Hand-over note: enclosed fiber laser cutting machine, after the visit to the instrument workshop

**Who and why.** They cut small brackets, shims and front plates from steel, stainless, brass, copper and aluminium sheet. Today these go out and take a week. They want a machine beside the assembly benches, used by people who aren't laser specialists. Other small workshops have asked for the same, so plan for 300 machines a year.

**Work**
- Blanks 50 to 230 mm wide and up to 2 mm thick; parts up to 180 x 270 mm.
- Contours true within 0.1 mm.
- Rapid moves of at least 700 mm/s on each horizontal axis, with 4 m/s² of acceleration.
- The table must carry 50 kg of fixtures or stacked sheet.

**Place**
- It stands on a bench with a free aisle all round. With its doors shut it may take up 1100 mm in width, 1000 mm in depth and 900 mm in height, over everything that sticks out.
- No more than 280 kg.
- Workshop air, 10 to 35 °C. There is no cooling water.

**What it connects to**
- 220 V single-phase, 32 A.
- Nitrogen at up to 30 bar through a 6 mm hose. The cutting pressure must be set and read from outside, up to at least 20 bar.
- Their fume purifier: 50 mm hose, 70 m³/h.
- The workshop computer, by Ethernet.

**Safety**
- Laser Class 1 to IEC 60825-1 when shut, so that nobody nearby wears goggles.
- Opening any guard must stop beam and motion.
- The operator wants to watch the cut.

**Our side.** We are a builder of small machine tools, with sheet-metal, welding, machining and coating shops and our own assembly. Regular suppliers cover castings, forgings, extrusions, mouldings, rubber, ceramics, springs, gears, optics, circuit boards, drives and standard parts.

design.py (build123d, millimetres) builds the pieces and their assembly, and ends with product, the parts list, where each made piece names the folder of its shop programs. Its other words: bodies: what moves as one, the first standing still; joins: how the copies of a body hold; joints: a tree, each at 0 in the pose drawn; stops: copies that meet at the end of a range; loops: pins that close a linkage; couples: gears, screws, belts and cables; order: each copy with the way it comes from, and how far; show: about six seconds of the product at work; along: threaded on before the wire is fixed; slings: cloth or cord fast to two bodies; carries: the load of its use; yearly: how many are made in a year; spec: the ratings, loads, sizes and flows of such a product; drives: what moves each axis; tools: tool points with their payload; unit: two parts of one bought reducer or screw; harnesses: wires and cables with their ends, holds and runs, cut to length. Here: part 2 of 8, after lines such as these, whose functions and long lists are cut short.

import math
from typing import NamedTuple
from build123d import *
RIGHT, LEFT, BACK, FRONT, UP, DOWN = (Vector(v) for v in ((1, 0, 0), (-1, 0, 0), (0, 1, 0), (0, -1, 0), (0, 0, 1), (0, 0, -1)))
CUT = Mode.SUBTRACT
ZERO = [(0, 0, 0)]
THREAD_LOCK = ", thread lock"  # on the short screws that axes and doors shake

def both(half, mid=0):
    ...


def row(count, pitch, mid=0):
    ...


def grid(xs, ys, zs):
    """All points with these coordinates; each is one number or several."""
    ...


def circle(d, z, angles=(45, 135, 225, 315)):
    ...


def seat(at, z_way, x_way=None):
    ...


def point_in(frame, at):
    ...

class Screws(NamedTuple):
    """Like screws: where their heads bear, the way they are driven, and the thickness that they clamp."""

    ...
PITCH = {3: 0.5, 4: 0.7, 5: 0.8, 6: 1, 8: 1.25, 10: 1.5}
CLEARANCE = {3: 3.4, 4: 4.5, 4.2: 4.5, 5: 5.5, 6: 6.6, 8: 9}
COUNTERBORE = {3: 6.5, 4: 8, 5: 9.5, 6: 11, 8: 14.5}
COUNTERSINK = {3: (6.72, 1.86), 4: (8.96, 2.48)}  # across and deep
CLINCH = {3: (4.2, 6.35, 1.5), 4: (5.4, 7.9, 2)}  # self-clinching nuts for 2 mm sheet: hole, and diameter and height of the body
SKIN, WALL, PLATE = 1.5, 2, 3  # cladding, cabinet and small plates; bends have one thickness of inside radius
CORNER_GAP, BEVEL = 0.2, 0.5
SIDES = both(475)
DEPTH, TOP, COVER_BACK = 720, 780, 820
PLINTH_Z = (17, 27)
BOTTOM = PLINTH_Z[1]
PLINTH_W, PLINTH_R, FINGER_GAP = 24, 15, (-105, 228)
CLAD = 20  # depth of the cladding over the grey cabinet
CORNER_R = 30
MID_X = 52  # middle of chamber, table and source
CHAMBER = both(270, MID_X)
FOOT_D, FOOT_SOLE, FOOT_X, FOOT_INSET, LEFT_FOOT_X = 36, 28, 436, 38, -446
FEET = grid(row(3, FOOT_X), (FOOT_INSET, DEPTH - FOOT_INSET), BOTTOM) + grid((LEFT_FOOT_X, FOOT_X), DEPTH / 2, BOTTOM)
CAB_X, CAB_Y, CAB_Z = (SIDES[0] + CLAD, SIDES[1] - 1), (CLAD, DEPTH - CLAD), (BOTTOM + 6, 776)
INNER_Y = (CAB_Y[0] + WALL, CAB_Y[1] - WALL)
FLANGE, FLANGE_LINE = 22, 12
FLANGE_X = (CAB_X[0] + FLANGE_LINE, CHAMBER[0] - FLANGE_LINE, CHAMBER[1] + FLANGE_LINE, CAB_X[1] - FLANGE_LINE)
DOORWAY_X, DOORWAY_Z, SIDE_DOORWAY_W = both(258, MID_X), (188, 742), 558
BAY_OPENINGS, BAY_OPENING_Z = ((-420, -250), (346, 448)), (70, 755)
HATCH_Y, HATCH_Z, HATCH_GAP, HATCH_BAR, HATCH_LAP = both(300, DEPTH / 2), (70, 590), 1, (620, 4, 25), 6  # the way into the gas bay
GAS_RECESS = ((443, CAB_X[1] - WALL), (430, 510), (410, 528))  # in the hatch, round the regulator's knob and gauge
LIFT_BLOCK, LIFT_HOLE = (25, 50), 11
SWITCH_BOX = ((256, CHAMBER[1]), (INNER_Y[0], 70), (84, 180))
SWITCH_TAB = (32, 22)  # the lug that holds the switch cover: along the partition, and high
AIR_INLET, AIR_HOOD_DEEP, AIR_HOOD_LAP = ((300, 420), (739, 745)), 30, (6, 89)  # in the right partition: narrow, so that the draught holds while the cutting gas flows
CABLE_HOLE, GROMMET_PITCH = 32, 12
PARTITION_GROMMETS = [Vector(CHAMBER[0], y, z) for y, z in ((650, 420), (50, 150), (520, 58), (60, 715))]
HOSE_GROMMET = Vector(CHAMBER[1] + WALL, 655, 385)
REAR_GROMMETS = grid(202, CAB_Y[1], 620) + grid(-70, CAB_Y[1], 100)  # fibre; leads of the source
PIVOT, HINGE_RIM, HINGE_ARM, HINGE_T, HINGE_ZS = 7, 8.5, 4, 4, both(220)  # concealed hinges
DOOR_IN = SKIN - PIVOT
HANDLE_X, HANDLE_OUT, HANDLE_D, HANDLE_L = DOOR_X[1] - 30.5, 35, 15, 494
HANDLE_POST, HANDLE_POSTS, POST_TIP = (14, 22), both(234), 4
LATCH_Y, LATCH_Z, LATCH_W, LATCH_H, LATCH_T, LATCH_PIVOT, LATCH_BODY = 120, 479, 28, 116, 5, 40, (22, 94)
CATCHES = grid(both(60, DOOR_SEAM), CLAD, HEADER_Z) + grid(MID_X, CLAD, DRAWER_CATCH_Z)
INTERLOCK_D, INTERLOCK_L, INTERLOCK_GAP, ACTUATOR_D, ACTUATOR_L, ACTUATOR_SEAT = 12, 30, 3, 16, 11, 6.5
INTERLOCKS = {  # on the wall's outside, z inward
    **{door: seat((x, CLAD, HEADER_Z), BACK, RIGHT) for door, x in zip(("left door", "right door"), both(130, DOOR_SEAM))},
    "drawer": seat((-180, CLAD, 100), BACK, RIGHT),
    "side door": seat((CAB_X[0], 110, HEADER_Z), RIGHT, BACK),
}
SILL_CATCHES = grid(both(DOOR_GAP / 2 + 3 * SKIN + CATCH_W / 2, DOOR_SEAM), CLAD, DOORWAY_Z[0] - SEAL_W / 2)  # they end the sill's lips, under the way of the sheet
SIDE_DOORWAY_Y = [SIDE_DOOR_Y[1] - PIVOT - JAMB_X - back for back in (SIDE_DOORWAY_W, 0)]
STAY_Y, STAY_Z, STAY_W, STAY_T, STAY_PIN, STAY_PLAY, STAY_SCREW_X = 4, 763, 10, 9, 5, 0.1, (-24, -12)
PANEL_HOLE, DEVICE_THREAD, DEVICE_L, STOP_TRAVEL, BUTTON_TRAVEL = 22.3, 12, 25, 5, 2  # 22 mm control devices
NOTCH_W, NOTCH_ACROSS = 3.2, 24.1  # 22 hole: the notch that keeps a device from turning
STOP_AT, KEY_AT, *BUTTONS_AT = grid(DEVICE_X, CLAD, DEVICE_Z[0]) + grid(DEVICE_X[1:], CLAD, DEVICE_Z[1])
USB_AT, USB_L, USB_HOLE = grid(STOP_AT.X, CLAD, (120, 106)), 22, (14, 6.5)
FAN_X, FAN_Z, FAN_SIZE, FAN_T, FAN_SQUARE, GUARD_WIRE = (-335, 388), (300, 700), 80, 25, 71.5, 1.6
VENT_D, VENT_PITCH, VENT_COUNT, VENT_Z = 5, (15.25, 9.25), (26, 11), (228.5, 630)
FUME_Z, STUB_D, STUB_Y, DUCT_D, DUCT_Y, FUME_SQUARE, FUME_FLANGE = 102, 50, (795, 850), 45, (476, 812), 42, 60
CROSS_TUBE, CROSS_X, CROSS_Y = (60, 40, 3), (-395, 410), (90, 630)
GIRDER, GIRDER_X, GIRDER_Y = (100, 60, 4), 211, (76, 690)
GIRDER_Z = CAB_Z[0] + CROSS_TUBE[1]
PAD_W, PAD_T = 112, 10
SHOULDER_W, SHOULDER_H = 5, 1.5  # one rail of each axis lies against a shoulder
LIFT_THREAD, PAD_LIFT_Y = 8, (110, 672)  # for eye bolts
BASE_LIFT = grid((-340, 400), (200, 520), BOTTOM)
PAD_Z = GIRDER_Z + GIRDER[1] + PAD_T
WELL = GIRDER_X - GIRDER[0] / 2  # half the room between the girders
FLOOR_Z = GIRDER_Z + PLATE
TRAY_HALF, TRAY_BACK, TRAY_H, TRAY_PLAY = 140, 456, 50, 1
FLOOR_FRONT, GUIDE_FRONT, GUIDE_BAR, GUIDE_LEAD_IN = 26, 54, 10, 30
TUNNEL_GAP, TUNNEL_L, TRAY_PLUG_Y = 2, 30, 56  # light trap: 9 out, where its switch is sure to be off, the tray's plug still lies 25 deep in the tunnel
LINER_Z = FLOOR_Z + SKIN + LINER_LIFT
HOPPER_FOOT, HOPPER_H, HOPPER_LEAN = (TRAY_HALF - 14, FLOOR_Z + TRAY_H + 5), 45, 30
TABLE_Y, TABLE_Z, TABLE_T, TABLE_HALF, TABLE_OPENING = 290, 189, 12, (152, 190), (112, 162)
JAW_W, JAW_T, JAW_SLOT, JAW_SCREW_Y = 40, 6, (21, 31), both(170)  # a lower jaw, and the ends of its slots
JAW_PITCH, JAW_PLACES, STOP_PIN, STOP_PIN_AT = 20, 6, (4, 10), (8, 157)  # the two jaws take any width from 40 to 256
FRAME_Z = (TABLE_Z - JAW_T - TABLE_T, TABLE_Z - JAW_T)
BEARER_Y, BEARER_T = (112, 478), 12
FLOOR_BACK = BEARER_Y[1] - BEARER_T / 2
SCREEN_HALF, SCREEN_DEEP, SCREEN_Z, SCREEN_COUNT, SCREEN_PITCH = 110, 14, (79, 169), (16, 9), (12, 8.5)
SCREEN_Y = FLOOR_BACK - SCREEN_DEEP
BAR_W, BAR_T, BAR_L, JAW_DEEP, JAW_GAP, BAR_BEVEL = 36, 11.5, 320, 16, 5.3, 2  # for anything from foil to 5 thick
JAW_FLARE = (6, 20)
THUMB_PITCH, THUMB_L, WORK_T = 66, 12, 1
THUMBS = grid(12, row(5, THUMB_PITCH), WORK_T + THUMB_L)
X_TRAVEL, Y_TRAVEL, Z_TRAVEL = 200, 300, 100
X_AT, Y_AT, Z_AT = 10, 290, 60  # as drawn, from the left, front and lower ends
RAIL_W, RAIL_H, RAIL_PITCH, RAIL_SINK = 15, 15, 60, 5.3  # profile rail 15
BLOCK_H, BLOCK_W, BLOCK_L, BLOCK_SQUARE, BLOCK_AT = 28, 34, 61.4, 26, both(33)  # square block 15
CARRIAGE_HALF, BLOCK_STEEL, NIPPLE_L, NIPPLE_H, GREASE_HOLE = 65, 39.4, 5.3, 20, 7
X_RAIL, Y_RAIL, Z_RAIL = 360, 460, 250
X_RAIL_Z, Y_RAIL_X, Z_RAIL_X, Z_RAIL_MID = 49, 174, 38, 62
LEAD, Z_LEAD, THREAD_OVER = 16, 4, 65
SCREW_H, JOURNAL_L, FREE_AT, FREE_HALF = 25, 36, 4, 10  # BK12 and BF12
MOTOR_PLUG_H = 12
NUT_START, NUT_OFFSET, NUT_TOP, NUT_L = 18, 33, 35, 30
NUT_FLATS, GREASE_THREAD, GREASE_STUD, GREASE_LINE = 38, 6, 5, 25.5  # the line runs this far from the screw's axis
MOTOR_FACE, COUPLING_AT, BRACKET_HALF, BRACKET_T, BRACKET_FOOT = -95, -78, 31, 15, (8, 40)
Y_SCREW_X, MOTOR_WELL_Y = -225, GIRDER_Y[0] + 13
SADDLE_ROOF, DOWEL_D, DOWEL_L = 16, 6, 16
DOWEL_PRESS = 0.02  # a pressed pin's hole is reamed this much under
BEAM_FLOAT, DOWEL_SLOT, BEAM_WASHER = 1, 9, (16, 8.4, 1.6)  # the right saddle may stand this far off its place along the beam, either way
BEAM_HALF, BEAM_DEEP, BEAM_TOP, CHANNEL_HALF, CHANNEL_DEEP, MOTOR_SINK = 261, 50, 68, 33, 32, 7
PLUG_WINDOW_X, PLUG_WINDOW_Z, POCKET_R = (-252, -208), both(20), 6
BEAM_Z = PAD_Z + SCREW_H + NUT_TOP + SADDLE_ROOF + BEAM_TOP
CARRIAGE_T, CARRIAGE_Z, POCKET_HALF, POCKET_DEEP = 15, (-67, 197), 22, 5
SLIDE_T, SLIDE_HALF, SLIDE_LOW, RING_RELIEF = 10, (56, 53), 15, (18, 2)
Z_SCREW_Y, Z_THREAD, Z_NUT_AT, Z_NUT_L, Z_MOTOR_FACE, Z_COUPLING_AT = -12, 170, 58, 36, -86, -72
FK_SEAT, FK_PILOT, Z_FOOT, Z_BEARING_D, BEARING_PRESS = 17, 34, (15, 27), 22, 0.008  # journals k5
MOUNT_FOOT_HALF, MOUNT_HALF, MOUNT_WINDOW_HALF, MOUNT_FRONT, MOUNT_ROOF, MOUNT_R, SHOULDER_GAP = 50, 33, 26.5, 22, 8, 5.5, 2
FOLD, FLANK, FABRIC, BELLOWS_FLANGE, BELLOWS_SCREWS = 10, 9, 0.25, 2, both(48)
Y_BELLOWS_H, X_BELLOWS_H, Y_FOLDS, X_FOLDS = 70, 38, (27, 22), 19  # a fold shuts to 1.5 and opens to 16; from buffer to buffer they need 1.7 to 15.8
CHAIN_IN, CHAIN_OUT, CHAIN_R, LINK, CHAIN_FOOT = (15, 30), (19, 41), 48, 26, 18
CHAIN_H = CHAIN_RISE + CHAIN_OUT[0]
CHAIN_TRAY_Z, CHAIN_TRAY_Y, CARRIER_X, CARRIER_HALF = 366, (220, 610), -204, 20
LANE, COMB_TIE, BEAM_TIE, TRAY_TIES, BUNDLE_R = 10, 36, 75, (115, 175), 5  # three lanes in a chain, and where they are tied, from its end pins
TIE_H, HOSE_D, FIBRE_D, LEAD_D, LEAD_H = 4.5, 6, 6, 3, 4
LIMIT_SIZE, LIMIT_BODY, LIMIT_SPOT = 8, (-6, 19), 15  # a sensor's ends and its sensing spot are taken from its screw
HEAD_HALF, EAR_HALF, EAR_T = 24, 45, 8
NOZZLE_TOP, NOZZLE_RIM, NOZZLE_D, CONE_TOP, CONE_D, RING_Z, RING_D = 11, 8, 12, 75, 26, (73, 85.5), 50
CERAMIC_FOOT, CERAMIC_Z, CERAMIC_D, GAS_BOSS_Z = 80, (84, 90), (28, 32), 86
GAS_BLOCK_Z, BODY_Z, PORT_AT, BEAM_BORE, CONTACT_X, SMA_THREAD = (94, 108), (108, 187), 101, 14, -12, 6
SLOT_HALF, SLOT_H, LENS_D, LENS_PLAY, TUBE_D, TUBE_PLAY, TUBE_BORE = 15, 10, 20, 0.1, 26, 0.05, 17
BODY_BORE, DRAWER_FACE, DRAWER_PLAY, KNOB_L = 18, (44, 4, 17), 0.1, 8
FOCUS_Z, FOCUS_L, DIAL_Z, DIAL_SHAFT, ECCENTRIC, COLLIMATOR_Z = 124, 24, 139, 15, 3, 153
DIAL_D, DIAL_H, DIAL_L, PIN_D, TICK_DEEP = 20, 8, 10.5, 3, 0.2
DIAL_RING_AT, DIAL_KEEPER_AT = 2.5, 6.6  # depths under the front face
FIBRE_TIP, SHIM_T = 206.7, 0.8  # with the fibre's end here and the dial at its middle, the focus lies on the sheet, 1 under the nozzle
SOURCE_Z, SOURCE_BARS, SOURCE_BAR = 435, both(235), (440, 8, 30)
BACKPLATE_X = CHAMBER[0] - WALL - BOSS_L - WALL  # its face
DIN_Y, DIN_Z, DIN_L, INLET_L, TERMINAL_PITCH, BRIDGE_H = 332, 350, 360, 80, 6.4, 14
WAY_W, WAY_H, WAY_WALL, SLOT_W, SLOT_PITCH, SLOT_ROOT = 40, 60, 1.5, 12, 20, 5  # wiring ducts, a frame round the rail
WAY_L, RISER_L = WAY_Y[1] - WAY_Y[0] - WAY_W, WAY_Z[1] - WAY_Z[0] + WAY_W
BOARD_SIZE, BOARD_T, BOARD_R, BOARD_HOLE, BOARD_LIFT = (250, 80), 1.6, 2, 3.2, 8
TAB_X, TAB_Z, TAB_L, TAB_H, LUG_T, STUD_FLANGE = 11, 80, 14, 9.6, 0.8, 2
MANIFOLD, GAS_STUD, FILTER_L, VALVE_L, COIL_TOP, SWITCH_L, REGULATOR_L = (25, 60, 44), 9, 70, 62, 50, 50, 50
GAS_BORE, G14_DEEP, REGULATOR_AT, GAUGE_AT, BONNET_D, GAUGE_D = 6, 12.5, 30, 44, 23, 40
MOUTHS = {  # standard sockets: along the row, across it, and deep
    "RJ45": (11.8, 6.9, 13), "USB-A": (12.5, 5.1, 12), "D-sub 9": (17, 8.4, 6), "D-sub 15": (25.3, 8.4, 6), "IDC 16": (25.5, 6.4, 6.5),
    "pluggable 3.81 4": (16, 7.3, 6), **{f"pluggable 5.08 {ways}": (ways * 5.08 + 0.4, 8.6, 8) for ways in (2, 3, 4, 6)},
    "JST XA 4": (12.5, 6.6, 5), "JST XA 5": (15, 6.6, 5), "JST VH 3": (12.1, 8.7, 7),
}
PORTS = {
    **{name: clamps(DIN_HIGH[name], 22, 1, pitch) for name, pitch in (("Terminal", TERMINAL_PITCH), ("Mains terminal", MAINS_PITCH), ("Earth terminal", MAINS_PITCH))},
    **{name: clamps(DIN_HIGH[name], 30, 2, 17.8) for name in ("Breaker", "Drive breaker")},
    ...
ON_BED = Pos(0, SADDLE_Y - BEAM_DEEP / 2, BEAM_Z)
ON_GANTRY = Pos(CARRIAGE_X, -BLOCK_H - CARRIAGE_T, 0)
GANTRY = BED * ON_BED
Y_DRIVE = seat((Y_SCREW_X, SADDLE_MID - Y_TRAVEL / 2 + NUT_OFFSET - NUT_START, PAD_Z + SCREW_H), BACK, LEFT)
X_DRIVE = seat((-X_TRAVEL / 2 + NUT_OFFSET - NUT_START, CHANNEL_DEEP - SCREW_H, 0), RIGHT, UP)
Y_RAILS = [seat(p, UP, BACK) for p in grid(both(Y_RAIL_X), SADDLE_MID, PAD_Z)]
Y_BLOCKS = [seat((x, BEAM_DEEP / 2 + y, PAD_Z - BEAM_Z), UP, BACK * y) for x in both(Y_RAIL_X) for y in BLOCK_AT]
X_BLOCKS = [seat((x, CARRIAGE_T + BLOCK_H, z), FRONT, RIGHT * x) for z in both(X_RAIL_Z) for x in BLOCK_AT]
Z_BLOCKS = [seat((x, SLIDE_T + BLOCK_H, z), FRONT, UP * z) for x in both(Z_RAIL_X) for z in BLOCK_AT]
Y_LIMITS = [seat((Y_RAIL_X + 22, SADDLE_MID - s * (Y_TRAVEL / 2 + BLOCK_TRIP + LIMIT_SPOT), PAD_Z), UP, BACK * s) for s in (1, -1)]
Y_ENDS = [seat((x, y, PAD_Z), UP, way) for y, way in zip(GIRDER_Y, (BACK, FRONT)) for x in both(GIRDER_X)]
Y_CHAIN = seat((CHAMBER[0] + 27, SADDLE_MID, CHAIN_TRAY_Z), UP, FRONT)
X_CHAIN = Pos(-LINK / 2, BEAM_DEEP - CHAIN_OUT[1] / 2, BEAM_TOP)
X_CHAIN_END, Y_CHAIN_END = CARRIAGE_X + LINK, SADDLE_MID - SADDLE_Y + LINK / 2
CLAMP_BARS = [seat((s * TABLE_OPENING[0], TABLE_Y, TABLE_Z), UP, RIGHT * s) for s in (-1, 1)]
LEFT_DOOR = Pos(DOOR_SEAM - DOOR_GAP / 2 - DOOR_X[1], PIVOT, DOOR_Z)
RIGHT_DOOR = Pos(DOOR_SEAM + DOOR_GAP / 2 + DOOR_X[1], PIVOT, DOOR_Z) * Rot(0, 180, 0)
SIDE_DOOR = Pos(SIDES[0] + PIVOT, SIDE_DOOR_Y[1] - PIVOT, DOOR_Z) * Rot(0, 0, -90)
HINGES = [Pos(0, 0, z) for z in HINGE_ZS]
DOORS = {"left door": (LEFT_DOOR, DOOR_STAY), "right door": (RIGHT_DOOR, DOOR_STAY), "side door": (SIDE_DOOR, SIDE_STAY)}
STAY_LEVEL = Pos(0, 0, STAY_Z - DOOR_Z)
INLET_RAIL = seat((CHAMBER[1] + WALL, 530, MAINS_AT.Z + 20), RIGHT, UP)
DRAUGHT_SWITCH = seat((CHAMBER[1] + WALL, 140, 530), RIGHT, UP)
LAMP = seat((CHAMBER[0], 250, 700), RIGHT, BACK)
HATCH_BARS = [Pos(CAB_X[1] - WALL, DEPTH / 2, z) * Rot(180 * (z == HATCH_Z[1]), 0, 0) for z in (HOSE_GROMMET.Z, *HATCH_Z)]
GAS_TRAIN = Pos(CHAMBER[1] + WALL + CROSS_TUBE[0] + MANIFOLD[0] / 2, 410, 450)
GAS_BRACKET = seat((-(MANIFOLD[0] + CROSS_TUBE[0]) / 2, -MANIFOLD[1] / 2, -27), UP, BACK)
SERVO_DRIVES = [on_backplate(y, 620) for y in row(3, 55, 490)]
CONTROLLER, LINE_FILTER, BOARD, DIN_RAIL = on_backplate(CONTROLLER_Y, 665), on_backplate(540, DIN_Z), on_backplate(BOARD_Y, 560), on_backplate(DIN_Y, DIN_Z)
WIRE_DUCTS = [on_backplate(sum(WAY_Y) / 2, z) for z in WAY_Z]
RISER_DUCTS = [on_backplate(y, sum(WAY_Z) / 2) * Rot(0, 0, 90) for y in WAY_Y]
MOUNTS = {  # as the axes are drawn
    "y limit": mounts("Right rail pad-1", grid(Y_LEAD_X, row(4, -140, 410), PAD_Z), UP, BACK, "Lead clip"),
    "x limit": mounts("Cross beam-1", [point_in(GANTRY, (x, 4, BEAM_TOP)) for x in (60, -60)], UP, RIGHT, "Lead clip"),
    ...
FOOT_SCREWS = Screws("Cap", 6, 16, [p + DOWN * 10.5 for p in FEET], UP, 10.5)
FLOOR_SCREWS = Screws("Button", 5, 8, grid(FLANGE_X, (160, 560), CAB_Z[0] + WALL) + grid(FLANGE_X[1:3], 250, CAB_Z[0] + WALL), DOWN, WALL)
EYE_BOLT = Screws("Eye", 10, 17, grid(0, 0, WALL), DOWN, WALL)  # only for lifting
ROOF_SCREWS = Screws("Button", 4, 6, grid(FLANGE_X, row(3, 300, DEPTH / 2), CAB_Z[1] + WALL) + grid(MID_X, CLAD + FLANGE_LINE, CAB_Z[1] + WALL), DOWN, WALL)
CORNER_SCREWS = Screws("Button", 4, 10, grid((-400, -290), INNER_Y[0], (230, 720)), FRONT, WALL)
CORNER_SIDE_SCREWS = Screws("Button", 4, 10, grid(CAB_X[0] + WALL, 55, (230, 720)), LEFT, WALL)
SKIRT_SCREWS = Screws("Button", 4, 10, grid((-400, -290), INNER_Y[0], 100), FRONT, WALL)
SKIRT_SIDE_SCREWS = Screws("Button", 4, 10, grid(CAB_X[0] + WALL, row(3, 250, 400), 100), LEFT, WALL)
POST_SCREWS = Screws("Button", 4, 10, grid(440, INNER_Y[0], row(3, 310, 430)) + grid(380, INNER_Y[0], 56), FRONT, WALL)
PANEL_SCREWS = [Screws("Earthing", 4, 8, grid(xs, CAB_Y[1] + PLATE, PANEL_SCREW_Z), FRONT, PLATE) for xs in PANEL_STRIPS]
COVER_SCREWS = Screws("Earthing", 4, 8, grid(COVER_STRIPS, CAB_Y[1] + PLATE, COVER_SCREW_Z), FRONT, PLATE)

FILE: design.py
HINGE_SCREWS = Screws("Button", 4, 6, grid(9, CLAD + WALL - PIVOT, both(15)), FRONT, WALL, THREAD_LOCK)
LEFT_HINGE_SCREWS = Screws("Button", 4, 8, [p + BACK * WALL for p in HINGE_SCREWS.at], FRONT, 2 * WALL, THREAD_LOCK)
HANDLE_SCREWS = Screws("Cap", 5, 35, grid(HANDLE_X, DOOR_IN, HANDLE_POSTS), FRONT, SKIN + HANDLE_OUT - HANDLE_D / 2)
LATCH_SCREWS = Screws("Pan", 4, 5, grid(0, both(52), -SKIN), UP, SKIN)
CAM_SCREW = Screws("Button", 4, 10, grid(0, LATCH_PIVOT, -CLAD - WALL - PLATE), UP, PLATE, THREAD_LOCK)
CATCH_SCREWS = Screws("Button", 3, 10, grid(both(14), -5, 0), BACK, 5)
USB_SCREWS = Screws("Pan", 3, 8, grid(both(15), 0, 0), BACK, WALL)
FAN_SCREWS = Screws("Pan", 4.2, 13, grid(both(FAN_SQUARE / 2), both(FAN_SQUARE / 2), GUARD_WIRE), DOWN, GUARD_WIRE + SKIN)  # they cut their thread in the frame
DUCT_SCREWS = Screws("Pan", 3, 8, grid(both(FUME_SQUARE / 2, MID_X), CAB_Y[1] + PLATE, both(FUME_SQUARE / 2, FUME_Z)), FRONT, PLATE)
STUB_SCREWS = Screws("Pan", 3, 6, grid(both(FUME_SQUARE / 2, MID_X), COVER_BACK, both(FUME_SQUARE / 2, FUME_Z)), FRONT, SKIN)
SOURCE_SCREWS = Screws("Cap", 6, 10, grid(both(210), PLATE, SOURCE_BARS), FRONT, PLATE)

SCREEN_SCREWS = Screws("Cap", 4, 20, grid(both(SCREEN_HALF - 10), SCREEN_Y, 150), BACK, SCREEN_DEEP)
TABLE_SCREWS = Screws("Cap", 6, 16, grid(both(83), BEARER_Y, FRAME_Z[1] - 6.5), DOWN, TABLE_T - 6.5)
JAW_SCREWS = Screws("Cap", 5, 16, grid(JAW_SLOT[0], JAW_SCREW_Y, 0), DOWN, JAW_T)
BAR_SCREWS = Screws("Cap", 4, 12, grid(21, row(4, THUMB_PITCH), BAR_T - 4), DOWN, BAR_T - 4)
LINER_SCREWS = Screws("Button", 3, 5, grid(both(125), TRAY_BACK, LINER_Z + 21), FRONT, SKIN)
SWITCH_COVER_SCREWS = Screws("Button", 4, 6, grid(CHAMBER[1] - SKIN, both(7, INNER_Y[0] + SWITCH_TAB[0] / 2 + 2), SWITCH_BOX[2][1] + 13), RIGHT, SKIN)
CONDUIT_SCREW = Screws("Button", 5, 8, grid(0, 17, PLATE), DOWN, PLATE)


def rail_screws(length):
    return Screws("Cap", 4, 16, grid(row(round(length / RAIL_PITCH), RAIL_PITCH), 0, RAIL_H - RAIL_SINK), DOWN, RAIL_H - RAIL_SINK)


def block_screws(length):
    return Screws("Cap", 4, length, grid(both(BLOCK_SQUARE / 2), both(BLOCK_SQUARE / 2), BLOCK_H + length - 4), DOWN, length - 4)


def housing_screws(grip):
    return Screws("Cap", 5, 20, grid(both(20), NUT_TOP + grip, both(8, NUT_L / 2)), FRONT, grip)


def support_screws(zs):
    return Screws("Cap", 6, 40, grid(both(23), 32.5 - SCREW_H, zs), FRONT, 32.5)


def bellows_screws(high):
    """Driven from the bellows' neck, so that it comes off with the cabinet in place."""
    return Screws("Button", 3, 5, grid(BELLOWS_FLANGE, BELLOWS_SCREWS, high - FOLD / 2), LEFT, BELLOWS_FLANGE, THREAD_LOCK)


def stay_screws(stay):
    return HINGE_SCREWS._replace(length=8, at=grid([stay.pivot + x for x in STAY_SCREW_X], CLAD + WALL - PIVOT, 0))


STAY_SCREWS = {door: stay_screws(stay).within(STAY_LEVEL * frame) for door, (frame, stay) in DOORS.items()}
FIXED_SCREWS = support_screws((-21, -8))
BRACKET_SCREWS = Screws("Cap", 5, 16, grid(both(24), BRACKET_FOOT[0] - SCREW_H, (-70, -50)), FRONT, BRACKET_FOOT[0])
MOTOR_SCREWS = Screws("Cap", 5, 16, circle(70, MOTOR_FACE - 7.5), UP, 7.5)  # servo 60
NUT_SCREWS = Screws("Button", 4, 20, circle(42, -10, (30, 150, 210, 330)), UP, 10)
GREASE_PORT = Screws("Elbow", GREASE_THREAD, GREASE_STUD, grid(0, NUT_FLATS / 2, -NUT_SCREWS.grip / 2), FRONT, 0)
Y_HOUSING_SCREWS = housing_screws(SADDLE_ROOF - 5.5).within(ON_BED.inverse() * Y_DRIVE * Pos(0, 0, NUT_START + Y_AT))
X_HOUSING_SCREWS = housing_screws(CARRIAGE_T - 5.5).within(ON_GANTRY.inverse() * X_DRIVE * Pos(0, 0, NUT_START + X_AT))
SADDLE_SCREWS, CARRIAGE_SCREWS, SLIDE_SCREWS = block_screws(35).within(*Y_BLOCKS), block_screws(10).within(*X_BLOCKS), block_screws(10).within(*Z_BLOCKS)
BEAM_SCREWS = Screws("Cap", 8, 30, grid(both(215) + both(248), 22, 19 - BEAM_TOP), DOWN, 19)
BEAM_WASHERS = [p + DOWN * BEAM_WASHER[2] for p in BEAM_SCREWS.at if p.X > 0]
Z_NUT_SCREWS = Screws("Cap", 4, 20, circle(32, -10), UP, 10)
Z_HOUSING_SCREWS = Screws("Cap", 4, 12, grid(both(16), BLOCK_H + Z_SCREW_Y + 6, (19, 29)), FRONT, 6)
Z_SUPPORT_SCREWS = Screws("Cap", 4, 20, circle(42, -SHOULDER_GAP - FK_SEAT - 10), UP, 10)  # FK10
Z_MOTOR_SCREWS = Screws("Cap", 4, 12, circle(46, Z_MOTOR_FACE - 5), UP, 5)  # servo 40
Z_MOUNT_SCREWS = Screws("Cap", 5, 25, grid(both(43.5), Z_SCREW_Y - CARRIAGE_T / 2, -SHOULDER_GAP - FK_SEAT), UP, FK_SEAT)
Z_FOOT_SCREWS = Screws("Cap", 4, 30, grid(both(16), POCKET_DEEP - 22, sum(Z_FOOT) / 2), BACK, 22)
LIMIT_SCREW = Screws("Cap", 3, 12, grid(0, 0, LIMIT_SIZE - 3), DOWN, LIMIT_SIZE - 3)
Y_END_SCREWS = Screws("Button", 4, 10, grid(-PLATE, both(30), -PAD_T / 2), RIGHT, PLATE, THREAD_LOCK)
X_END_SCREWS = Screws("Countersunk", 3, 10, grid(-PLATE, both(50), 8 - BEAM_DEEP), RIGHT, PLATE, THREAD_LOCK)
SADDLE_BELLOWS_SCREWS = [
    Screws("Button", 3, 8, grid([x + u for x in both(GIRDER_X) for u in BELLOWS_SCREWS], BEAM_DEEP / 2 - s * (CARRIAGE_HALF + BELLOWS_FLANGE), PAD_Z + Y_BELLOWS_H - FOLD / 2 - BEAM_Z),
           BACK * s, BELLOWS_FLANGE, THREAD_LOCK)
    for s in (1, -1)
]
CARRIAGE_BELLOWS_SCREWS = [
    Screws("Button", 3, 8, grid(-s * (CARRIAGE_HALF + BELLOWS_FLANGE), BLOCK_H + CARRIAGE_T - X_BELLOWS_H + FOLD / 2, BELLOWS_SCREWS), RIGHT * s, BELLOWS_FLANGE, THREAD_LOCK) for s in (1, -1)
]
SLIDE_BELLOWS_SCREWS = [Screws("Button", 3, 8, grid(both(14), SLIDE_T / 2, -s * (SLIDE_HALF[1] + BELLOWS_FLANGE)), UP * s, BELLOWS_FLANGE, THREAD_LOCK) for s in (1, -1)]
Z_END_SCREWS = [Screws("Button", 3, math.ceil(grip + PLATE), grid(-grip, both(56), BLOCK_H + SLIDE_T / 2), RIGHT, grip, THREAD_LOCK) for grip in (2 * SKIN, SKIN)]
Z_COVER_SCREWS = [Screws("Button", 4, 10, grid(s * (CARRIAGE_HALF + SKIN), CARRIAGE_T / 2, (82, 165)), LEFT * s, SKIN, THREAD_LOCK) for s in (-1, 1)]
CHAIN_SCREWS = Screws("Countersunk", 4, 8, grid(-CHAIN_FOOT, both(10), 2.5), DOWN, 2.5, THREAD_LOCK)
X_CHAIN_SCREWS = CHAIN_SCREWS.within(ON_GANTRY.inverse() * X_CHAIN * seat((X_CHAIN_END, 0, CHAIN_H), DOWN, RIGHT))
Y_CHAIN_SCREWS = CHAIN_SCREWS.within(GANTRY.inverse() * Y_CHAIN * seat((Y_CHAIN_END, 0, CHAIN_H), DOWN, RIGHT))
CHAIN_TRAY_SCREWS = Screws("Button", 4, 6, grid(CHAMBER[0] + WALL, row(3, 115, 365), CHAIN_TRAY_Z + 27), LEFT, WALL)
Y_CARRIER_SCREWS = Screws("Button", 4, 10, grid(-188, both(12, BEAM_DEEP / 2), BEAM_TOP + WALL), DOWN, WALL, THREAD_LOCK)
X_CARRIER_SCREWS = Screws("Button", 4, 10, grid(both(12), CARRIAGE_T + WALL, 170), FRONT, WALL, THREAD_LOCK)
FLAG_SCREWS = Screws("Button", 4, 10, grid(both(6), CARRIAGE_T + WALL, 93), FRONT, WALL, THREAD_LOCK)

HEAD_SCREWS = Screws("Cap", 5, 16, grid(both(38), HEAD_HALF - EAR_T, (115, 150)), BACK, EAR_T)
GAS_BLOCK_SCREWS = Screws("Cap", 3, 16, grid(both(19.5), both(19.5), BODY_Z[0] - 10), UP, 10)
RING_SCREWS = Screws("Cap", 3, 12, grid(both(20.5), 0, RING_Z[0] + 6), UP, GAS_BOSS_Z - RING_Z[0] - 6)
DRAWER_SCREWS = Screws("Cap", 3, 10, grid(both(18), -HEAD_HALF - DRAWER_FACE[1], BODY_Z[0] + 13), BACK, DRAWER_FACE[1])
DRAWER_KNOB = Screws("Thumb", 4, KNOB_L, grid(0, -HEAD_HALF - DRAWER_FACE[1], BODY_Z[0] + SLOT_H / 2), BACK, 0)
KEEPER_SCREW = Screws("Cap", 3, 18, grid(HEAD_HALF, DIAL_KEEPER_AT - HEAD_HALF, DIAL_Z), LEFT, 9)  # its tip lies in the dial's groove; without it, dial and lens tube come out
SOCKET_SCREWS = Screws("Cap", 3, 10, grid(both(17), both(17), BODY_Z[1] + SHIM_T + 4), DOWN, SHIM_T + 4)
AMPLIFIER_SCREWS = Screws("Cap", 3, 20, grid(0, both(16), 14), DOWN, 14)

BACKPLATE_SCREWS = Screws("Button", 4, 10, grid(BACKPLATE_X, (125, 605), (215, 725)), RIGHT, WALL)
SERVO_DRIVE_SCREWS = Screws("Button", 4, 8, grid(0, both(78), 3), DOWN, 3)
CONTROLLER_SCREWS = Screws("Button", 4, 6, grid(both(92), both(40), 2), DOWN, 2)
FILTER_SCREWS = Screws("Button", 4, 6, grid(0, both(52), 2), DOWN, 2)
DIN_SCREWS = Screws("Pan", 4, 5, grid(both(DIN_L / 2 - 10), 0, 1), DOWN, 1)
INLET_SCREWS = DIN_SCREWS._replace(at=grid(both(INLET_L / 2 - 10), 0, 1))
WIRE_DUCT_SCREWS, RISER_SCREWS = (Screws("Button", 4, 6, grid(both(length / 2 - 50), 0, WAY_WALL), DOWN, WAY_WALL) for length in (WAY_L, RISER_L))
BOARD_SCREWS = Screws("Pan", 3, 6, grid(row(3, BOARD_SIZE[0] / 2 - 5), (-23, 35), BOARD_T), DOWN, BOARD_T)
LAMP_SCREWS = Screws("Button", 4, 6, grid(both(150), 0, 2), DOWN, 2)
DRAUGHT_SCREWS = Screws("Button", 4, 6, grid(both(31), 0, 2), DOWN, 2)
MANIFOLD_SCREWS = Screws("Cap", 4, 30, grid(MANIFOLD[0] / 2, both(20), -15), LEFT, MANIFOLD[0])
HATCH_SCREWS = Screws("Earthing", 3, 5, grid(SKIN, row(3, 280), HATCH_LAP), LEFT, SKIN)


def roof_screws(x):
    return ROOF_SCREWS._replace(at=[p for p in ROOF_SCREWS.at if p.X == x])


CLINCHED = {  # the screws for which each sheet has nuts
    "Front wall": [roof_screws(MID_X), CATCH_SCREWS.within(*map(Pos, CATCHES + SILL_CATCHES))],
    "Left partition": [roof_screws(FLANGE_X[1]), CHAIN_TRAY_SCREWS, LAMP_SCREWS.within(LAMP)],
    "Right partition": [roof_screws(FLANGE_X[2]), INLET_SCREWS.within(INLET_RAIL), SWITCH_COVER_SCREWS, DRAUGHT_SCREWS.within(DRAUGHT_SWITCH)],
    "Left wall": [roof_screws(FLANGE_X[0])],
    "Right wall": [roof_screws(FLANGE_X[3])],
    "Rear wall": [*PANEL_SCREWS, COVER_SCREWS, DUCT_SCREWS],
    "Chain tray": [CHAIN_SCREWS.within(Y_CHAIN)],
    "Y chain carrier": [Y_CHAIN_SCREWS],
    "X chain carrier": [X_CHAIN_SCREWS],
    "Backplate": [SERVO_DRIVE_SCREWS.within(*SERVO_DRIVES), CONTROLLER_SCREWS.within(CONTROLLER), FILTER_SCREWS.within(LINE_FILTER), DIN_SCREWS.within(DIN_RAIL),
                  WIRE_DUCT_SCREWS.within(*WIRE_DUCTS), RISER_SCREWS.within(*RISER_DUCTS), BOARD_SCREWS.within(BOARD)],
}


def motor_plugs(size, length):
    """The middles of a servo's power and encoder sockets."""
    stagger = 9 * (size > 40)
    return [Vector(s * stagger, (size + MOTOR_PLUG_H) / 2, 30 + s * 10 - length) for s in (1, -1)]


def drive_screws(travel):
    """What holds a screw drive down: fixed support, free support and motor bracket."""
    return [FIXED_SCREWS, support_screws(travel + THREAD_OVER + FREE_AT), BRACKET_SCREWS]


# ---------------------------------------------------------------- features, used inside BuildPart
def block(xs, ys, zs, mode=Mode.ADD, r=0, along=Axis.Z):
    """A box between these coordinates; r rounds its edges along one axis."""
    low = Vector(min(xs), min(ys), min(zs))
    box = Solid.make_box(*(Vector(max(xs), max(ys), max(zs)) - low), Plane(low))
    add(box.fillet(r, box.edges().filter_by(along)) if r else box, mode=mode)


def rods(points, way, d, span, mode=Mode.ADD):
    """A cylinder at each point, over span (a length, or from and to) along way."""
    start, end = span if isinstance(span, tuple) else (0, span)
    add([Solid.make_cylinder(d / 2, end - start, Plane(Vector(p) + way * start, z_dir=way)) for p in points], mode=mode)


def holes(points, way, d, span):
    rods(points, way, d, span, CUT)


def clear(screws, sunk=0):
    """Clearance holes, counterbored from sunk above the heads' seats."""
    holes(screws.at, screws.way, CLEARANCE[screws.d], screws.grip)
    if sunk:
        holes(screws.at, -screws.way, COUNTERBORE[screws.d], sunk)


def countersink(screws):
    across, deep = COUNTERSINK[screws.d]
    clear(screws)
    with Locations(*[seat(p, -screws.way) for p in screws.at]):
        Cone(screws.d / 2, across / 2, deep, align=(Align.CENTER, Align.CENTER, Align.MAX), mode=CUT)


def tap(screws, through=0):
    """Tapped holes: through a wall of that thickness, or blind, with run-out and the core hole beyond."""
    pitch = PITCH[screws.d]
    end = screws.grip + through if through else math.ceil(screws.length + 1.5 * pitch)
    holes(screws.at, screws.way, screws.d, (screws.grip, end))
    if not through:
        holes(screws.at, screws.way, screws.d - pitch, (end, end + 2 * pitch))


def nut_holes(*sets):
    """For clinch nuts, in the sheet that the screws go into."""
    for screws in sets:
        holes(screws.at, screws.way, CLINCH[screws.d][0], (screws.grip, screws.grip + WALL))


def outline(plane, corners):
    """A sketch through corners (u, v), or (u, v, radius) where it is rounded."""
    with BuildSketch() as sketch:
        Polygon(*[c[:2] for c in corners], align=None)
        for u, v, r in (c for c in corners if len(c) == 3):
            fillet(sketch.vertices().sort_by_distance((u, v, 0))[0], r)
    return plane * sketch.face()


def prism(plane, corners, span, mode=Mode.ADD):
    """An outline extruded over span along the plane's normal."""
    extrude(outline(plane.offset(span[0]), corners), amount=span[1] - span[0], dir=plane.z_dir, mode=mode)


def along_y(span):
    """A span in y, as measured along the normal of Plane.XZ."""
    return (-span[1], -span[0])


def turned(profile, mode=Mode.ADD):
    """A profile (radius, z) revolved about z."""
    revolve(outline(Plane.XZ, profile), Axis.Z, mode=mode)


def groove(floor, flanks, rim):
    """A groove about z, from the diameter of its floor to that of its rim."""
    turned([(floor / 2, flanks[0]), (rim / 2, flanks[0]), (rim / 2, flanks[1]), (floor / 2, flanks[1])], CUT)


def engrave(ticks, up):
    """V grooves between pairs of points on a face."""
    for start, end in ticks:
        prism(Plane(start, x_dir=up, z_dir=end - start), [(0, -TICK_DEEP), (0, TICK_DEEP), (-TICK_DEEP, 0)], (-TICK_DEEP, (end - start).length + TICK_DEEP), CUT)


def rail_shoulder(rail, length, side):
    """The datum edge of a rail bed."""
    with Locations(rail):
        block(both(length / 2), (side * RAIL_W / 2, side * (RAIL_W / 2 + SHOULDER_W)), (0, SHOULDER_H))


def grease_nipple(at, way):
    with Locations(seat(at, way)):
        Cylinder(3, 2, align=(Align.CENTER, Align.CENTER, Align.MIN))
        with Locations((0, 0, NIPPLE_L - 2.2)):
            Sphere(2.2)


def hexagon(flats, span, mode=Mode.ADD):
    prism(Plane.XY, [(p.X, p.Y) for p in circle(flats / math.cos(math.pi / 6), 0, range(0, 360, 60))], span, mode)


def teeth(d, deep, count):
    return [tuple(circle(d - 2 * deep * (k % 2), 0, [180 * k / count])[0])[:2] for k in range(2 * count)]


def bent(plane, line, t, span):
    """Sheet t thick on the left of line, over span; a corner's third number is its inside radius, if that isn't t."""
    points = [Vector(c[:2]) for c in line]
    ways = [(b - a).normalized() for a, b in zip(points, points[1:])]
    near, far = [], []
    for corner, p, a, b in zip(line, points, ways[:1] + ways, ways + ways[-1:]):
        q = p + UP.cross(a + b) * (t / (1 + a.dot(b)))
        r, turn = corner[2] if len(corner) == 3 else t, a.cross(b).Z
        near.append((p.X, p.Y, r + t * (turn > 0)) if abs(turn) > 1e-6 else (p.X, p.Y))
        far.append((q.X, q.Y, r + t * (turn < 0)) if abs(turn) > 1e-6 else (q.X, q.Y))
    prism(plane, near + far[::-1], span)


def pan(xs, ys, zs, face, t, without=()):
    """A folded pan that fills the box: its face looks that way, and it has a rim on each side but those left out."""
    low, high = Vector(xs[0], ys[0], zs[0]), Vector(xs[1], ys[1], zs[1])
    rims = [w for w in (RIGHT, LEFT, BACK, FRONT, UP, DOWN) if not w.dot(face) and w not in without]
    for rim in rims:
        along = face.cross(rim)
        plane = Plane((low + high) / 2, x_dir=face, z_dir=along)
        deep, wide, long = (abs((high - low).dot(w)) / 2 for w in (face, rim, along))
        first, last = -along in rims, along in rims
        bent(plane, [(deep, 2 * t * (-rim in rims) - wide), (deep, wide), (-deep, wide)], t, (2 * t * first - long, long - 2 * t * last))
        bent(plane, [(deep - 2 * t, wide), (-deep, wide)], t, ((t + CORNER_GAP) * first - long, long - (t + CORNER_GAP) * last))


def tie_slots(frame, bridges=3):
    """Bridges side by side, for cables that run along x."""
    with Locations(frame), GridLocations(1, LANE, 1, bridges + 1):
        Box(6, 4, 2 * TIE_H, mode=CUT)


def cut_ports(name, top=0):
    """A unit's sockets, and its wire entries with their clamp screws sunk in the face at top."""
    for port in PORTS[name].values():
        if port.by in MOUTHS:
            wide, high, deep = MOUTHS[port.by]
            with Locations(seat(port.at, port.out, port.row)):
                block(both(wide / 2), both(high / 2), (-deep, 0), CUT)
        size = min(port.pitch - 2.4, 7)
        for pin in port.pins():
            with Locations(seat(pin, port.out, port.row)):
                block(both(size / 2), both(size / 2), (-8, 0), CUT)
            if top:
                screw = pin - port.out * (size / 2 + 2)
                holes(grid(screw.X, screw.Y, top), DOWN, size, 4)
                block(both(0.4, screw.X), both(size / 2 - 0.5, screw.Y), (top - 5, top), CUT)


def wire_tags(name, wide, long):
    port = PORTS[name]["tags"]
    with Locations(*[seat(pin, port.out, port.row) for pin in port.pins()]):
        block(both(wide / 2), both(LUG_T / 2), (-long, 0))


def device_notch(zs):
    """22 hole: the notch for a device's lug, toward y."""
    block(both(NOTCH_W / 2), (0, NOTCH_ACROSS - PANEL_HOLE / 2), zs, CUT)


def staggered(count, pitch, x, y, z):
    """A field of holes in an upright face; every second row is one shorter."""
    return [p for k, level in enumerate(row(count[1], pitch[1], z)) for p in grid(row(count[0] - k % 2, pitch[0], x), y, level)]

def make_base_plate():
    with BuildPart() as plate:
        block(CAB_X, CAB_Y, (BOTTOM, CAB_Z[0]))
        tap(FOOT_SCREWS, through=CAB_Z[0] - BOTTOM)
        tap(FLOOR_SCREWS, through=CAB_Z[0] - BOTTOM)
        tap(CONDUIT_SCREW.within(*[mount.place for mount in MOUNTS["feeder conduit"]]), through=CAB_Z[0] - BOTTOM)
        holes(BASE_LIFT, UP, LIFT_THREAD, CAB_Z[0] - BOTTOM)
    return plate.part


def plinth(side, front_end, back_end, radius):
    inner = side - math.copysign(PLINTH_W, side)
    with BuildPart() as bar:
        prism(Plane.XY, [(front_end, 0), (side, 0, radius), (side, DEPTH, 2), (back_end, DEPTH), (back_end, DEPTH - PLINTH_W),
                         (inner, DEPTH - PLINTH_W, PLINTH_R), (inner, PLINTH_W, PLINTH_R), (front_end, PLINTH_W)], PLINTH_Z)
        holes(FEET, DOWN, FOOT_D + 2, BOTTOM)
        for at in FLOOR_SCREWS.at:
            block((0, at.X + math.copysign(FLOOR_SCREWS.d, at.X)), both(FLOOR_SCREWS.d, at.Y), PLINTH_Z, CUT, r=4)  # room for its tip
    return bar.part


def make_left_plinth():
    return plinth(SIDES[0], FINGER_GAP[0], CHAMBER[0], CORNER_R)


def make_right_plinth():
    return plinth(SIDES[1], FINGER_GAP[1], CHAMBER[1], 2)


def box_tube(section, length):
    w, h, wall = section
    with BuildPart() as tube:
        block((0, length), both(w / 2), (0, h), r=2 * wall, along=Axis.X)
        block((0, length), both(w / 2 - wall), (wall, h - wall), CUT, r=wall, along=Axis.X)
    return tube.part


def make_cross_tube():
    """It also leads cables from bay to bay, through a bush in each mouth."""
    return box_tube(CROSS_TUBE, CROSS_X[1] - CROSS_X[0])


def make_girder():
    return box_tube(GIRDER, GIRDER_Y[1] - GIRDER_Y[0])


def make_girder_cap():
    """Keeps the girder's end square; the hole vents it."""
    with BuildPart() as cap:
        block(both(GIRDER[0] / 2 - 3), both(GIRDER[1] / 2 - 3), (0, PLATE), r=5)
        holes(ZERO, UP, VENT_D, PLATE)
    return cap.part


def rail_pad(side):
    """Rail bed 15."""
    block(both(PAD_W / 2, both(GIRDER_X)[side]), GIRDER_Y, (PAD_Z - PAD_T, PAD_Z))
    tap(rail_screws(Y_RAIL).within(Y_RAILS[side]), through=PAD_T)
    holes(grid(both(Y_RAIL_X)[side], PAD_LIFT_Y, PAD_Z), DOWN, LIFT_THREAD, PAD_T)
    for end in Y_ENDS[side::2]:
        tap(Y_END_SCREWS.within(end))


def make_left_rail_pad():
    motor_end = Y_DRIVE.position.Y + MOTOR_FACE + BRACKET_T
    with BuildPart() as pad:
        rail_pad(0)
        rail_shoulder(Y_RAILS[0], Y_RAIL, 1)
        block(both(BRACKET_HALF + 3, Y_SCREW_X), (MOTOR_WELL_Y, motor_end), (PAD_Z - PAD_T, PAD_Z), CUT, r=3)  # the motor lies in here
        for screws in drive_screws(Y_TRAVEL):
            tap(screws.within(Y_DRIVE), through=PAD_T)
    return pad.part


def make_right_rail_pad():
    with BuildPart() as pad:
        rail_pad(1)
        tap(LIMIT_SCREW.within(*Y_LIMITS), through=PAD_T)
    return pad.part


def make_fume_floor():
    with BuildPart() as floor:
        block(both(WELL), (FLOOR_FRONT, FLOOR_BACK), (GIRDER_Z, FLOOR_Z))
    return floor.part


def bearer(y, foot):
    block(both(WELL), both(BEARER_T / 2, y), (foot, PAD_Z - PAD_T - 1))
    block(both(TABLE_HALF[0]), both(BEARER_T / 2, y), (FLOOR_Z, FRAME_Z[0]))
    tap(TABLE_SCREWS)


def make_front_bearer():
    ys, over = both(BEARER_T, BEARER_Y[0]), TRAY_PLAY + GUIDE_BAR
    with BuildPart() as plate:
        bearer(BEARER_Y[0], FLOOR_Z)
        block(both(TRAY_HALF + GUIDE_BAR / 2 + 1), ys, (GIRDER_Z, FLOOR_Z + TRAY_H + over), CUT, r=1, along=Axis.Y)  # the tray and its upper guides
        block(both(TRAY_HALF + over + 1), ys, (GIRDER_Z, FLOOR_Z + over), CUT, r=1, along=Axis.Y)  # its side guides
    return plate.part


def make_rear_bearer():
    with BuildPart() as plate:
        bearer(BEARER_Y[1], FUME_Z - (DUCT_D + 1) / 2 - BEARER_T - 1)
        holes(grid(0, BEARER_Y[1], FUME_Z), BACK, DUCT_D + 1, both(BEARER_T))
        tap(SCREEN_SCREWS, through=BEARER_T)
    return plate.part


def make_drawer_guide():
    """Two lie beside the tray and two over its rims; the slanted nose leads it in."""
    half, nose = GUIDE_BAR / 2, GUIDE_BAR / math.tan(math.radians(GUIDE_LEAD_IN))
    with BuildPart() as guide:
        prism(Plane.XY, [(-half, GUIDE_FRONT + nose), (half, GUIDE_FRONT), (half, FLOOR_BACK), (-half, FLOOR_BACK)], both(half))
    return guide.part


def make_hopper_side():
    with BuildPart() as side:
        block((0, PLATE), both((BEARER_Y[1] - BEARER_Y[0] - BEARER_T) / 2), (0, HOPPER_H))
    return side.part


# ---------------------------------------------------------------- table
def make_table_frame():
    with BuildPart() as table:
        block(both(TABLE_HALF[0]), (BEARER_Y[0] - BEARER_T, BEARER_Y[1] + BEARER_T), FRAME_Z, r=4)
        block(both(TABLE_OPENING[0]), both(TABLE_OPENING[1], TABLE_Y), FRAME_Z, CUT, r=POCKET_R)
        clear(TABLE_SCREWS, sunk=TABLE_T)
        tap(JAW_SCREWS.within(*[bar * Pos(-k * JAW_PITCH, 0, 0) for bar in CLAMP_BARS for k in range(JAW_PLACES)]), through=TABLE_T)
    return table.part


def make_lower_jaw():
    """Bridges the table's opening under one edge of the sheet, and carries the clamp bar; rows of holes and its slots set it to the sheet's width."""
    x, y = STOP_PIN_AT
    with BuildPart() as jaw:
        block((0, JAW_W), both(TABLE_HALF[1]), (-JAW_T, 0), r=4)
        with BuildSketch(), Locations(*grid(sum(JAW_SLOT) / 2, JAW_SCREW_Y, 0)):
            SlotCenterToCenter(JAW_SLOT[1] - JAW_SLOT[0], CLEARANCE[JAW_SCREWS.d])
        extrude(amount=-JAW_T, mode=CUT)
        holes(grid(x, both(y), 0), DOWN, STOP_PIN[0] - DOWEL_PRESS, JAW_T)  # the rear one takes the sheet's stop
        tap(BAR_SCREWS, through=JAW_T)
    return jaw.part


def make_clamp_bar():
    """The sheet slides in at a flared mouth, and the thumb screws press it on the lower jaw."""
    side = [(0, BAR_L / 2), (JAW_DEEP + JAW_FLARE[0], BAR_L / 2), (JAW_DEEP, BAR_L / 2 - JAW_FLARE[1])]
    with BuildPart() as bar:
        block((0, BAR_W), both(BAR_L / 2), (0, BAR_T))
        chamfer(bar.edges().group_by(Axis.Z)[-1].sort_by(Axis.X)[0], BAR_BEVEL)
        prism(Plane.XY, [(x, -y) for x, y in side] + side[::-1], (0, JAW_GAP), CUT)
        holes(THUMBS, DOWN, 4, THUMB_L)
        clear(BAR_SCREWS, sunk=BAR_T)
    return bar.part


def make_spark_screen():
    with BuildPart() as screen:
        pan(both(SCREEN_HALF), (SCREEN_Y, SCREEN_Y + SCREEN_DEEP), SCREEN_Z, FRONT, SKIN)
        holes(staggered(SCREEN_COUNT, SCREEN_PITCH, 0, SCREEN_Y, sum(SCREEN_Z) / 2), BACK, VENT_D, SKIN)
        clear(SCREEN_SCREWS)
    return screen.part


def round_tube(d, wall, length):
    with BuildPart() as tube:
        rods(ZERO, UP, d, length)
        holes(ZERO, UP, d - 2 * wall, length)
    return tube.part


def fume_flange(bore, screw_hole):
    with BuildPart() as flange:
        block(both(FUME_FLANGE / 2), both(FUME_FLANGE / 2), (0, PLATE), r=5)
        holes(ZERO, UP, bore, PLATE)
        holes(grid(both(FUME_SQUARE / 2), both(FUME_SQUARE / 2), 0), UP, screw_hole, PLATE)
    return flange.part


def make_fume_duct():
    return round_tube(DUCT_D, SKIN, DUCT_Y[1] - DUCT_Y[0])


def make_duct_flange():
    return fume_flange(DUCT_D + 0.1, CLEARANCE[3])


def make_exhaust_stub():
    """Takes a 50 mm hose."""
    return round_tube(STUB_D, WALL, STUB_Y[1] - STUB_Y[0])


def make_stub_flange():
    return fume_flange(STUB_D + 0.1, 3)


# ---------------------------------------------------------------- cabinet: the welded grey box under the cladding
def interlock_holes(*guards):
    """Sensor bracket M12."""
    with Locations(*[INTERLOCKS[guard] for guard in guards]):
        holes(ZERO, UP, INTERLOCK_D + 0.5, WALL)


def make_front_wall():
    ys = (CAB_Y[0], INNER_Y[0])
    with BuildPart() as wall:
        bent(Plane.YZ, [(CLAD + FLANGE, CAB_Z[1]), (CLAD, CAB_Z[1]), (CLAD, CAB_Z[0])], WALL, CAB_X)  # the header's flange takes the pull of the door stays
        block(DOORWAY_X, ys, DOORWAY_Z, CUT, r=5, along=Axis.Y)
        block(both(TRAY_HALF + TUNNEL_GAP, MID_X), ys, (FLOOR_Z - TRAY_PLAY, FLOOR_Z + TRAY_H + TUNNEL_GAP), CUT, r=SKIN, along=Axis.Y)
        holes([STOP_AT, KEY_AT, *BUTTONS_AT], BACK, PANEL_HOLE, WALL)
        with Locations(*[seat(at, FRONT, RIGHT) for at in (STOP_AT, KEY_AT, *BUTTONS_AT)]):
            device_notch((-WALL, 0))
        interlock_holes("left door", "right door", "drawer")
        for at in USB_AT:
            block(both(USB_HOLE[0] / 2, at.X), ys, both(USB_HOLE[1] / 2, at.Z), CUT)
        for screws in (CORNER_SCREWS, SKIRT_SCREWS, POST_SCREWS, USB_SCREWS.within(*map(Pos, USB_AT)), STAY_SCREWS["left door"], STAY_SCREWS["right door"],
                       LEFT_HINGE_SCREWS.within(*HINGES).within(LEFT_DOOR), HINGE_SCREWS.within(*HINGES).within(RIGHT_DOOR)):
            clear(screws)
        nut_holes(*CLINCHED["Front wall"])
    return wall.part


def make_rear_wall():
    ys = (INNER_Y[1], CAB_Y[1])
    with BuildPart() as wall:
        block(CAB_X, ys, CAB_Z)
        for xs in BAY_OPENINGS:
            block(xs, ys, BAY_OPENING_Z, CUT, r=5, along=Axis.Y)
        holes(grid(MID_X, CAB_Y[1], FUME_Z), FRONT, DUCT_D + 1, WALL)
        holes(REAR_GROMMETS, FRONT, CABLE_HOLE, WALL)
        nut_holes(*CLINCHED["Rear wall"])
    return wall.part


def cross_wall(x, face):
    """A wall from front to back, flanged all round."""
    pan(sorted((x, x - face.X * FLANGE)), INNER_Y, CAB_Z, face, WALL)
    block(both(FLANGE, x), (CLAD, CLAD + FLANGE + CORNER_GAP), (CAB_Z[1] - 2 * WALL, CAB_Z[1]), CUT)  # room for the header's flange
    block(sorted((x, x - face.X * WALL)), (INNER_Y[0] + 2 * WALL, CLAD + FLANGE - WALL), (CAB_Z[1] - 2 * WALL, CAB_Z[1] - WALL))  # the web reaches up to it
    for at in PANEL_SCREWS[0].at + PANEL_SCREWS[1].at:
        block((at.X + face.X * 5, at.X - face.X * FLANGE), both(WALL, INNER_Y[1]), both(5, at.Z), CUT)  # notches for the rear wall's nuts
    clear(FLOOR_SCREWS)


def partition(x, face):
    cross_wall(x, face)
    for y in CROSS_Y:
        block(both(FLANGE, x), both(CROSS_TUBE[0] / 2 + 1, y), (CAB_Z[0], GIRDER_Z + 1), CUT)


def make_left_wall():
    with BuildPart() as wall:
        cross_wall(CAB_X[0], LEFT)
        block(both(WALL, CAB_X[0]), SIDE_DOORWAY_Y, DOORWAY_Z, CUT, r=5, along=Axis.X)
        interlock_holes("side door")
        for screws in (CORNER_SIDE_SCREWS, SKIRT_SIDE_SCREWS, HINGE_SCREWS.within(*HINGES).within(SIDE_DOOR), STAY_SCREWS["side door"]):
            clear(screws)
        nut_holes(*CLINCHED["Left wall"])
    return wall.part


def make_right_wall():
    with BuildPart() as wall:
        cross_wall(CAB_X[1], RIGHT)
        block(both(WALL, CAB_X[1]), HATCH_Y, HATCH_Z, CUT, r=5, along=Axis.X)
        nut_holes(*CLINCHED["Right wall"])
    return wall.part


def make_hatch_bar():
    long, thick, high = HATCH_BAR
    with BuildPart() as bar:
        block((-thick, 0), both(long / 2), both(high / 2))
        tap(HATCH_SCREWS, through=thick)
    return bar.part


def make_hatch_cover():
    """Behind it lie the filter and valve, the inlet terminals and the backs of the controls."""
    ys, zs = ((low + HATCH_GAP, high - HATCH_GAP) for low, high in (HATCH_Y, HATCH_Z))
    with BuildPart() as cover:
        block((CAB_X[1] - WALL, CAB_X[1] - WALL + SKIN), ys, zs, r=4, along=Axis.X)
        block(both(WALL, CAB_X[1]), *[(low + SKIN, high - SKIN) for low, high in GAS_RECESS[1:]], CUT, r=2, along=Axis.X)
        clear(HATCH_SCREWS.within(*HATCH_BARS))
    return cover.part


def make_gas_recess():
    """Knob and gauge look through its floor: the pressure is set and read from outside."""
    knob = point_in(GAS_TRAIN, BACK * (MANIFOLD[1] / 2 + REGULATOR_AT))
    with BuildPart() as recess:
        pan(*GAS_RECESS, LEFT, SKIN)
        for at, d in ((knob, BONNET_D), (knob + UP * GAUGE_AT, GAUGE_D)):
            holes([at], RIGHT, d + 4, CAB_X[1] - at.X)
    return recess.part


def make_gas_bracket():
    """Holds the manifold off the partition, so that regulator and valve can be turned in their ports."""
    with BuildPart() as bracket:
        add(box_tube(CROSS_TUBE, MANIFOLD[1]))
        tap(MANIFOLD_SCREWS.within(GAS_BRACKET.inverse()), through=CROSS_TUBE[2])
    return bracket.part


def make_lifting_block():
    wide, high = LIFT_BLOCK
    with BuildPart() as part:
        block(both(wide / 2), both(wide / 2), (-high, 0))
        tap(EYE_BOLT)
    return part.part


def make_left_partition():
    with BuildPart() as wall:
        partition(CHAMBER[0], RIGHT)
        holes(PARTITION_GROMMETS, LEFT, CABLE_HOLE, WALL)
        clear(LEFT_HINGE_SCREWS.within(*HINGES).within(LEFT_DOOR))
        nut_holes(*CLINCHED["Left partition"])
    return wall.part


def make_right_partition():
    _, ys, zs = SWITCH_BOX
    with BuildPart() as wall:
        partition(CHAMBER[1], LEFT)
        block(both(FLANGE, CHAMBER[1]), (ys[0], ys[1] - 2 * WALL), (zs[0] + WALL, zs[1] - WALL), CUT)
        holes([HOSE_GROMMET], LEFT, CABLE_HOLE, WALL)
        block(both(WALL, CHAMBER[1]), *AIR_INLET, CUT, r=2, along=Axis.X)
        holes([DRAUGHT_SWITCH.position], LEFT, GAS_BORE + 0.5, WALL)
        nut_holes(*CLINCHED["Right partition"])
    return wall.part
